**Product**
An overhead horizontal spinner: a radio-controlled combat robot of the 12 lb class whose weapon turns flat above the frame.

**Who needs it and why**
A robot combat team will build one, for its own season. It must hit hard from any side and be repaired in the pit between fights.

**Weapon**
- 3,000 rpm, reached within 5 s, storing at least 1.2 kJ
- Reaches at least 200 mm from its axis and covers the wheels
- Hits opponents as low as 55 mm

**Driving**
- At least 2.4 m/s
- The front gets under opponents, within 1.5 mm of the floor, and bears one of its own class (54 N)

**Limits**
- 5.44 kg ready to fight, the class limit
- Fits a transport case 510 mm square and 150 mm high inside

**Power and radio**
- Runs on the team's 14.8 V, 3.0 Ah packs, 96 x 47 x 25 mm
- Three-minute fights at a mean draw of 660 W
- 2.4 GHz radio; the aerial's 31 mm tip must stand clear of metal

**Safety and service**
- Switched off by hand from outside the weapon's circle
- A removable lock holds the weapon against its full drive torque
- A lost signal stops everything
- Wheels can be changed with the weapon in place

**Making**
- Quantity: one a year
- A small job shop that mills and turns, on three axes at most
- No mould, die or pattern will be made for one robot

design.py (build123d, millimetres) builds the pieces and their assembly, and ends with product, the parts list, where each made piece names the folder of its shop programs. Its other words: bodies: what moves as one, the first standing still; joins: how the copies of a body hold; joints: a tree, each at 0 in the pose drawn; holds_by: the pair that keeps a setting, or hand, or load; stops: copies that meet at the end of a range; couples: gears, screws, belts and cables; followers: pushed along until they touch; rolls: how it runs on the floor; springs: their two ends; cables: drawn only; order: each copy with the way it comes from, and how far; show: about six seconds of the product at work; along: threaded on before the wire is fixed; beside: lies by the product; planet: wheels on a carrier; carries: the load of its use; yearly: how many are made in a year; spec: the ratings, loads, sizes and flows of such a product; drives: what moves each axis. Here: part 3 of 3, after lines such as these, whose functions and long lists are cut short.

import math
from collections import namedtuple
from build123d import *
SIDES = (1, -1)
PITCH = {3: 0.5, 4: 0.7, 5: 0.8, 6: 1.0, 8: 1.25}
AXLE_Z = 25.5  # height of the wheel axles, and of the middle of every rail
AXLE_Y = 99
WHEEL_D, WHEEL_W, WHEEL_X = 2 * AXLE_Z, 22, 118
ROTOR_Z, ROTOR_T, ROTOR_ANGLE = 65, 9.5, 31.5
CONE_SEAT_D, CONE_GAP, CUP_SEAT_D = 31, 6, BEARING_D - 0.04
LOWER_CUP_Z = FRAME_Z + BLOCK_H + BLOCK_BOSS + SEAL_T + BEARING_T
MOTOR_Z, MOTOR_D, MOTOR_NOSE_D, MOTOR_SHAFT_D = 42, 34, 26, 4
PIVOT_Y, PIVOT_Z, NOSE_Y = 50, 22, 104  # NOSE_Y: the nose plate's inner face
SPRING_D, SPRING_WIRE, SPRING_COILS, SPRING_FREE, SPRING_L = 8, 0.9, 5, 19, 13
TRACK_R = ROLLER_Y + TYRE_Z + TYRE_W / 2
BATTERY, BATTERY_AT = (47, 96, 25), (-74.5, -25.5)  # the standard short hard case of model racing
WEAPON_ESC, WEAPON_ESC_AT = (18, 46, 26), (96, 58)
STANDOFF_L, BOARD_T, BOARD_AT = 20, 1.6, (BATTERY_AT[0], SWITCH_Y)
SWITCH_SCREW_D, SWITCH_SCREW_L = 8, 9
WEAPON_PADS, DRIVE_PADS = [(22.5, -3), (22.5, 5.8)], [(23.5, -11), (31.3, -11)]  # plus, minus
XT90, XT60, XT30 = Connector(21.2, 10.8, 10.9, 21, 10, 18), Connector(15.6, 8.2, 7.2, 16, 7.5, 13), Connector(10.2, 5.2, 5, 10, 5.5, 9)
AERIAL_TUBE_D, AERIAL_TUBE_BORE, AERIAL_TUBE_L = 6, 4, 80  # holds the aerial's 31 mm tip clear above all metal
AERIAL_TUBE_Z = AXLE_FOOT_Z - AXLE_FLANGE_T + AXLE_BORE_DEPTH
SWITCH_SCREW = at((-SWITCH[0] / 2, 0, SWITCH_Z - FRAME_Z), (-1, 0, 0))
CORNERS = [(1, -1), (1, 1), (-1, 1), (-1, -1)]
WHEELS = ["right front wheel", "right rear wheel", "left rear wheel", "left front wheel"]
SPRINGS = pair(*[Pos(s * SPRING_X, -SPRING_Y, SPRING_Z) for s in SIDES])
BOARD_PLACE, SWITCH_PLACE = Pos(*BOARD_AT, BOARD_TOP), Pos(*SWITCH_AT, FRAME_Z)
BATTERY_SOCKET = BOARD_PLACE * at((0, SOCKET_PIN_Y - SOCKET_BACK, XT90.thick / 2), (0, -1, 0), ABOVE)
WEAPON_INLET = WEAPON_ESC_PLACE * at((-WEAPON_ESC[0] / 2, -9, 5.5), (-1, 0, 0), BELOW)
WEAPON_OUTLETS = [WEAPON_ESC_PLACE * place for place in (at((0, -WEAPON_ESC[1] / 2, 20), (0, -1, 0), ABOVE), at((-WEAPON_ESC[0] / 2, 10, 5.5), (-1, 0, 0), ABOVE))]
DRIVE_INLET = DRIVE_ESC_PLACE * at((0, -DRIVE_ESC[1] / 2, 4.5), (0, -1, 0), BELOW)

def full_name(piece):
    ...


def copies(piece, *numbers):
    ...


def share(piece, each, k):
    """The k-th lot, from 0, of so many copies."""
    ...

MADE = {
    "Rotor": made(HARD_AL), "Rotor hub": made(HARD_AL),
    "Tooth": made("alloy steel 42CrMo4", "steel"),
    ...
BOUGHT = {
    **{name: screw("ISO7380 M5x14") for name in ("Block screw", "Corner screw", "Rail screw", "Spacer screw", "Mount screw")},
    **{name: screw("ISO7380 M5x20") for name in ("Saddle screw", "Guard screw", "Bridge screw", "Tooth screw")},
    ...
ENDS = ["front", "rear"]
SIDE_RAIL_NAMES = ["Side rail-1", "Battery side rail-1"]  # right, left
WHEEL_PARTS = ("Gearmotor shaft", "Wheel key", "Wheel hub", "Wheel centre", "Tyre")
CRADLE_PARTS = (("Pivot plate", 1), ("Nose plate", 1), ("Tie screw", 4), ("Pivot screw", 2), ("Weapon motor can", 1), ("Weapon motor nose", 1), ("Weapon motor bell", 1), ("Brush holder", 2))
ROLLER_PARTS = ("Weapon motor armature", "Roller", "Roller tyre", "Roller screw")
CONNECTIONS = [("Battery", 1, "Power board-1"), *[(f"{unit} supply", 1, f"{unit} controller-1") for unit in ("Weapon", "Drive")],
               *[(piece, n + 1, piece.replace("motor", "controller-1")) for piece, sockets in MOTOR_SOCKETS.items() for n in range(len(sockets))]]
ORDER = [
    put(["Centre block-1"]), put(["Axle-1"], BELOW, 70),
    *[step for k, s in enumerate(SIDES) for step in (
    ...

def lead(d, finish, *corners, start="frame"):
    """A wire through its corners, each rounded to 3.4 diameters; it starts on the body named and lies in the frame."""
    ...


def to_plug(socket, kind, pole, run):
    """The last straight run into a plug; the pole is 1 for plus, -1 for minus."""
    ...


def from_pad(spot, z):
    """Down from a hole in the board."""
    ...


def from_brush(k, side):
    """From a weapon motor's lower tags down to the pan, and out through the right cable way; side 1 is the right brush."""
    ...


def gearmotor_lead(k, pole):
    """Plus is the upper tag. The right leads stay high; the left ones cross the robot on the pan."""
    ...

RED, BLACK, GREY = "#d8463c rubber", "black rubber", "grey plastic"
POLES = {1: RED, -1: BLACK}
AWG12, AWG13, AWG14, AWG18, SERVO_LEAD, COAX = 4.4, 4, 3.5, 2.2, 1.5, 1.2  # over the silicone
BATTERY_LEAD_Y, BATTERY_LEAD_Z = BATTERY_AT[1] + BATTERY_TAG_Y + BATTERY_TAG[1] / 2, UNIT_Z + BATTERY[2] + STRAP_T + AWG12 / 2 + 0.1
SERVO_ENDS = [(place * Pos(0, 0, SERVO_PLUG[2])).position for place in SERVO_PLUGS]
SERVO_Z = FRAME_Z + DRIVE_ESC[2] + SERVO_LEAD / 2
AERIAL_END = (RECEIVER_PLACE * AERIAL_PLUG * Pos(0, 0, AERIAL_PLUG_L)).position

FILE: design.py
# Rails and leads. All lie below the rails' tops, under the covers or the weapon motors.
#   14.8 V, battery -> 12 AWG, XT90 -> power board: 80 A fuse, main switch -> both controllers. 45 A mean, of which the rotor's air drag takes 33;
#   at most 112 A, in the three seconds of spinning up. A fight of three minutes takes 2.25 of the pack's 3 Ah.
#   The main switch stops all six motors. A 200 mm key works it through the left guard, below the teeth and with the hand outside their circle.
#   The weapon lock stays in until the robot is switched on in the arena, and goes back in once it is off.
#   The pack has no protection board: the fuse clears a short, and the controllers cut out at low voltage.
#   Weapon controller, 80 A: 12 AWG, XT90 -> two XT60, 13 AWG -> the weapon motors, 40 A each at the start. It brakes by shorting them, and cuts out in a stall.
#   The rear motor is the front one turned half round, so its red lead goes to the left brush, and both rollers push the rim the same way round.
#   Drive controller, 2 x 20 A: 30 A fuse, 14 AWG, XT60 -> four XT30, 18 AWG -> two gearmotors a side, 8 A each stalled.
#   5 V, 0.1 A, weapon controller -> receiver, through its servo lead; two servo leads to the drive controller. A lost signal stops all motors.
#   The aerial leaves the metal frame through the hollow axle. There are no encoders, holding brakes or fans.
CABLES = [
    *[lead(AWG12, POLES[pole], (x, BATTERY_LEAD_Y, BATTERY_LEAD_Z), (x, 18, BATTERY_LEAD_Z), *to_plug(BATTERY_SOCKET, XT90, pole, 2.5))
      for pole, x in ((pole, BATTERY_AT[0] - pole * XT90.pitch / 2) for pole in SIDES)],
    *[lead(AWG12, POLES[pole], *from_pad(spot, 10.3), (25, BOARD_AT[1] + spot[1], 10.3), *to_plug(WEAPON_INLET, XT90, pole, 3)) for pole, spot in zip(SIDES, WEAPON_PADS)],
    lead(AWG14, RED, *from_pad(DRIVE_PADS[0], 9.9), (-44.5, 27, 9.9), (-44.5, -53.8, 9.9), *to_plug(DRIVE_INLET, XT60, 1, 16.8)),
    lead(AWG14, BLACK, *from_pad(DRIVE_PADS[1], 9.9), (-40.5, 26, 9.9), (-40.5, -50, 9.9), *to_plug(DRIVE_INLET, XT60, -1, 13)),
    lead(AWG13, RED, *from_brush(0, 1), (46, -63, 10.1), (60, -34, 29), *to_plug(WEAPON_OUTLETS[0], XT60, 1, 23), start="front cradle"),
    lead(AWG13, BLACK, *from_brush(0, -1), (50, -67.5, 10.1), (65, -40, 29), *to_plug(WEAPON_OUTLETS[0], XT60, -1, 33), start="front cradle"),
    lead(AWG13, BLACK, *from_brush(1, 1), (42, 63, 10.1), *to_plug(WEAPON_OUTLETS[1], XT60, -1, 3), start="rear cradle"),
    lead(AWG13, RED, *from_brush(1, -1), (45, 67.5, 10.1), *to_plug(WEAPON_OUTLETS[1], XT60, 1, 4), start="rear cradle"),
    *[gearmotor_lead(k, pole) for k in range(4) for pole in SIDES],
    lead(SERVO_LEAD, BLACK, SERVO_ENDS[0], SERVO_ENDS[0] + (0, 0, 7), (104, -44, 30), (103, -10, 12), (103, WEAPON_ESC_AT[1] - WEAPON_ESC[1] / 2, 12)),
    *[lead(SERVO_LEAD, BLACK, end, (end.X, end.Y, SERVO_Z), (x, end.Y + 12, SERVO_Z), (x, -5, SERVO_Z)) for end, x in zip(SERVO_ENDS[1:], (52, 49))],
    lead(COAX, GREY, AERIAL_END, (56, AERIAL_END.Y, AERIAL_END.Z), (51, -58, 8.7), (16, -59, 8.7), (0, -61, 13.7), (0, -46, 13.7), (0, -37, 8.7), (0, 0, 8.7),
         (0, 0, AERIAL_TUBE_Z + AERIAL_TUBE_L - 1)),
]

WEAPON_RATIO = TRACK_R / (ROTOR_Z - MOTOR_Z)
CRADLE_DIP = 2.5  # degrees that a cradle gives way before it meets its bridge
CRADLE_RISE = 1  # and follows as its tyre wears, up to its stop screws; the bare roller is then still 1.6 under the spokes
SWITCH_TURN = 720

product = {
    "name": "Overhead horizontal spinner combat robot, 12 lb class",
    "yearly": 1,
    "pieces": {**{name: {"folder": name.lower().replace(" ", "_"), **piece} for name, piece in MADE.items()},
               **{full_name(name): piece for name, piece in BOUGHT.items()}},
    "bodies": {
        "frame": ["Centre block-1"],
        "rotor": ["Rotor-1", "Rotor hub-1", *share("Bearing cup", 2, 0), *share("Tooth", 2, 0), *share("Tooth screw", 8, 0), *share("Hub screw", 6, 0), *share("Hub pin", 2, 0)],
        "switch screw": ["Main switch screw-1"],
        **{f"{end} cradle": [name for piece, each in CRADLE_PARTS for name in share(piece, each, k)] for k, end in enumerate(ENDS)},
        **{f"{end} roller": [f"{full_name(piece)}-{k + 1}" for piece in ROLLER_PARTS] for k, end in enumerate(ENDS)},
        **{wheel: [f"{piece}-{k + 1}" for piece in WHEEL_PARTS] for k, wheel in enumerate(WHEELS)},
    },
    "joins": [
        ["Axle-1", "Centre block-1", "press"],
        *[[cup, "Rotor hub-1", "press"] for cup in share("Bearing cup", 2, 0)],
        *[[pin, "Rotor hub-1", "press"] for pin in share("Hub pin", 2, 0)],
        *[[pin, "End rail-1", "press"] for pin in share("Mount dowel", 2, 0)],
        *[join for n in (1, 2, 3, 4) for join in (
            [f"Wheel hub-{n}", f"Wheel centre-{n}", "press"], [f"Axle bush-{n}", f"Guard-{(n + 1) // 2}", "press"],
            [f"Suppression capacitor-{n}", f"Drive motor-{n}", "solder"], [f"Way liner-{n}", f"Inner rail-{(n + 1) // 2}", "glue"],
            [f"Spacer dowel-{n}", SIDE_RAIL_NAMES[(n - 1) // 2], "press"], [f"Guard dowel-{n}", f"Guard-{(n + 1) // 2}", "press"], [f"Box insert-{n}", "Battery box-1", "press"])],
        *[[f"Roller tyre-{n}", f"Roller-{n}", "glue"] for n in (1, 2)],
        *[[f"{name} socket-{n}", unit, "solder"] for name, n, unit in CONNECTIONS],
        # Sprung contacts hold every plug, and it pulls out by hand
        *[[f"{name} plug-{n}", f"{name} socket-{n}", "press"] for name, n, _ in CONNECTIONS],
        *[[plug, "Receiver-1", "press"] for plug in (*share("Servo plug", 3, 0), "Aerial plug-1")],
        *[[pad, "Floor pan-1", "glue"] for pad in (*share("Battery pad", 2, 0), "Small pad-1")],  # each pad is a foam tape
        ["Small pad-1", "Receiver-1", "glue"],
        ["Aerial tube-1", "Axle cap-1", "glue"],
        *[["Battery strap-1", held, "tie"] for held in ("Battery-1", "Battery box-1")],
    ],
    "joints": [
        {"name": "rotor", "type": "hinge", "on": "frame", "moves": "rotor", "at": [0, 0, LOWER_CUP_Z + CONE_GAP / 2], "axis": [0, 0, 1]},
        *[{"name": f"{end} cradle", "type": "hinge", "on": "frame", "moves": f"{end} cradle", "at": [0, -s * PIVOT_Y, PIVOT_Z], "axis": [s, 0, 0], "range": [-CRADLE_RISE, CRADLE_DIP]}
          for end, s in zip(ENDS, SIDES)],
        *[{"name": f"{end} roller", "type": "hinge", "on": f"{end} cradle", "moves": f"{end} roller", "at": [0, -s * TRACK_R, MOTOR_Z], "axis": [0, -s, 0]}
          for end, s in zip(ENDS, SIDES)],
        *[{"name": wheel, "type": "hinge", "on": "frame", "moves": wheel, "at": [a * (WHEEL_X + WHEEL_W / 2), b * AXLE_Y, AXLE_Z], "axis": [1, 0, 0]}
          for wheel, (a, b) in zip(WHEELS, CORNERS)],
        {"name": "main switch", "type": "screw", "on": "frame", "moves": "switch screw", "at": tuple((SWITCH_PLACE * SWITCH_SCREW).position), "axis": [-1, 0, 0],
         "pitch": PITCH[SWITCH_SCREW_D], "range": [0, SWITCH_TURN], "holds_by": ["Main switch screw-1", "Main switch-1"]},
    ],
    "stops": [{"joint": f"{end} cradle", "at": -CRADLE_RISE, "between": [f"Nose plate-{k + 1}", *copies("Stop screw", k + 1)]} for k, end in enumerate(ENDS)],
    "couples": [{"follows": f"{end} roller", "drive": "rotor", "friction": True, "planet": True, "ratio": -WEAPON_RATIO, "between": [f"Roller tyre-{k + 1}", "Rotor-1"]} for k, end in enumerate(ENDS)],
    "followers": [{"joint": f"{end} cradle", "between": [f"Roller tyre-{k + 1}", "Rotor-1"], "toward": -1} for k, end in enumerate(ENDS)],
    "springs": [{"copy": f"Cradle spring-{k + 1}", "from": ["frame", tuple(place.position)], "to": [f"{ENDS[k // 2]} cradle", tuple((place * Pos(0, 0, SPRING_L)).position)]}
                for k, place in enumerate(SPRINGS)],
    # It also turns on the spot, by driving its two sides against each other
    "rolls": {"along": [0, -1, 0], "wheels": [[wheel, f"Tyre-{k + 1}"] for k, wheel in enumerate(WHEELS)]},
    "drives": [
        *[{"joint": "rotor", "by": [f"Weapon motor can-{n}", f"Weapon motor armature-{n}"], "rated": 0.8, "peak": 1.6, "speed": 18900, "brake": False} for n in (1, 2)],
        *[{"joint": wheel, "by": [f"Gearbox-{k + 1}", f"Gearmotor shaft-{k + 1}"], "rated": 0.25, "peak": 1.0, "speed": 6000, "brake": False} for k, wheel in enumerate(WHEELS)],
    ],
    "beside": ["Weapon lock pin-1", "Weapon lock ring-1"],
    "cables": CABLES,
    "order": ORDER,
    "show": [
        {"move": {"rotor": 180}, "seconds": 1.2},
        {"move": {"rotor": 1080, "roll": 300}, "seconds": 2, "steady": True},
        {"move": {"rotor": 1800, "roll": 120}, "seconds": 1.3, "steady": True},
        {"move": {"rotor": 2520, "roll": 0}, "seconds": 1.5},
    ],
    "carries": [{"on": ["Wedge-1"], "newtons": 54}],  # an opponent of its own class
    "spec": {"grams": 5440, "volts": 14.8, "watts": 660, "run_hours": 0.05, "rpm": 3000},  # the class limit, which the pieces and 60 g of wire just reach; the mean draw in a fight of three minutes
}
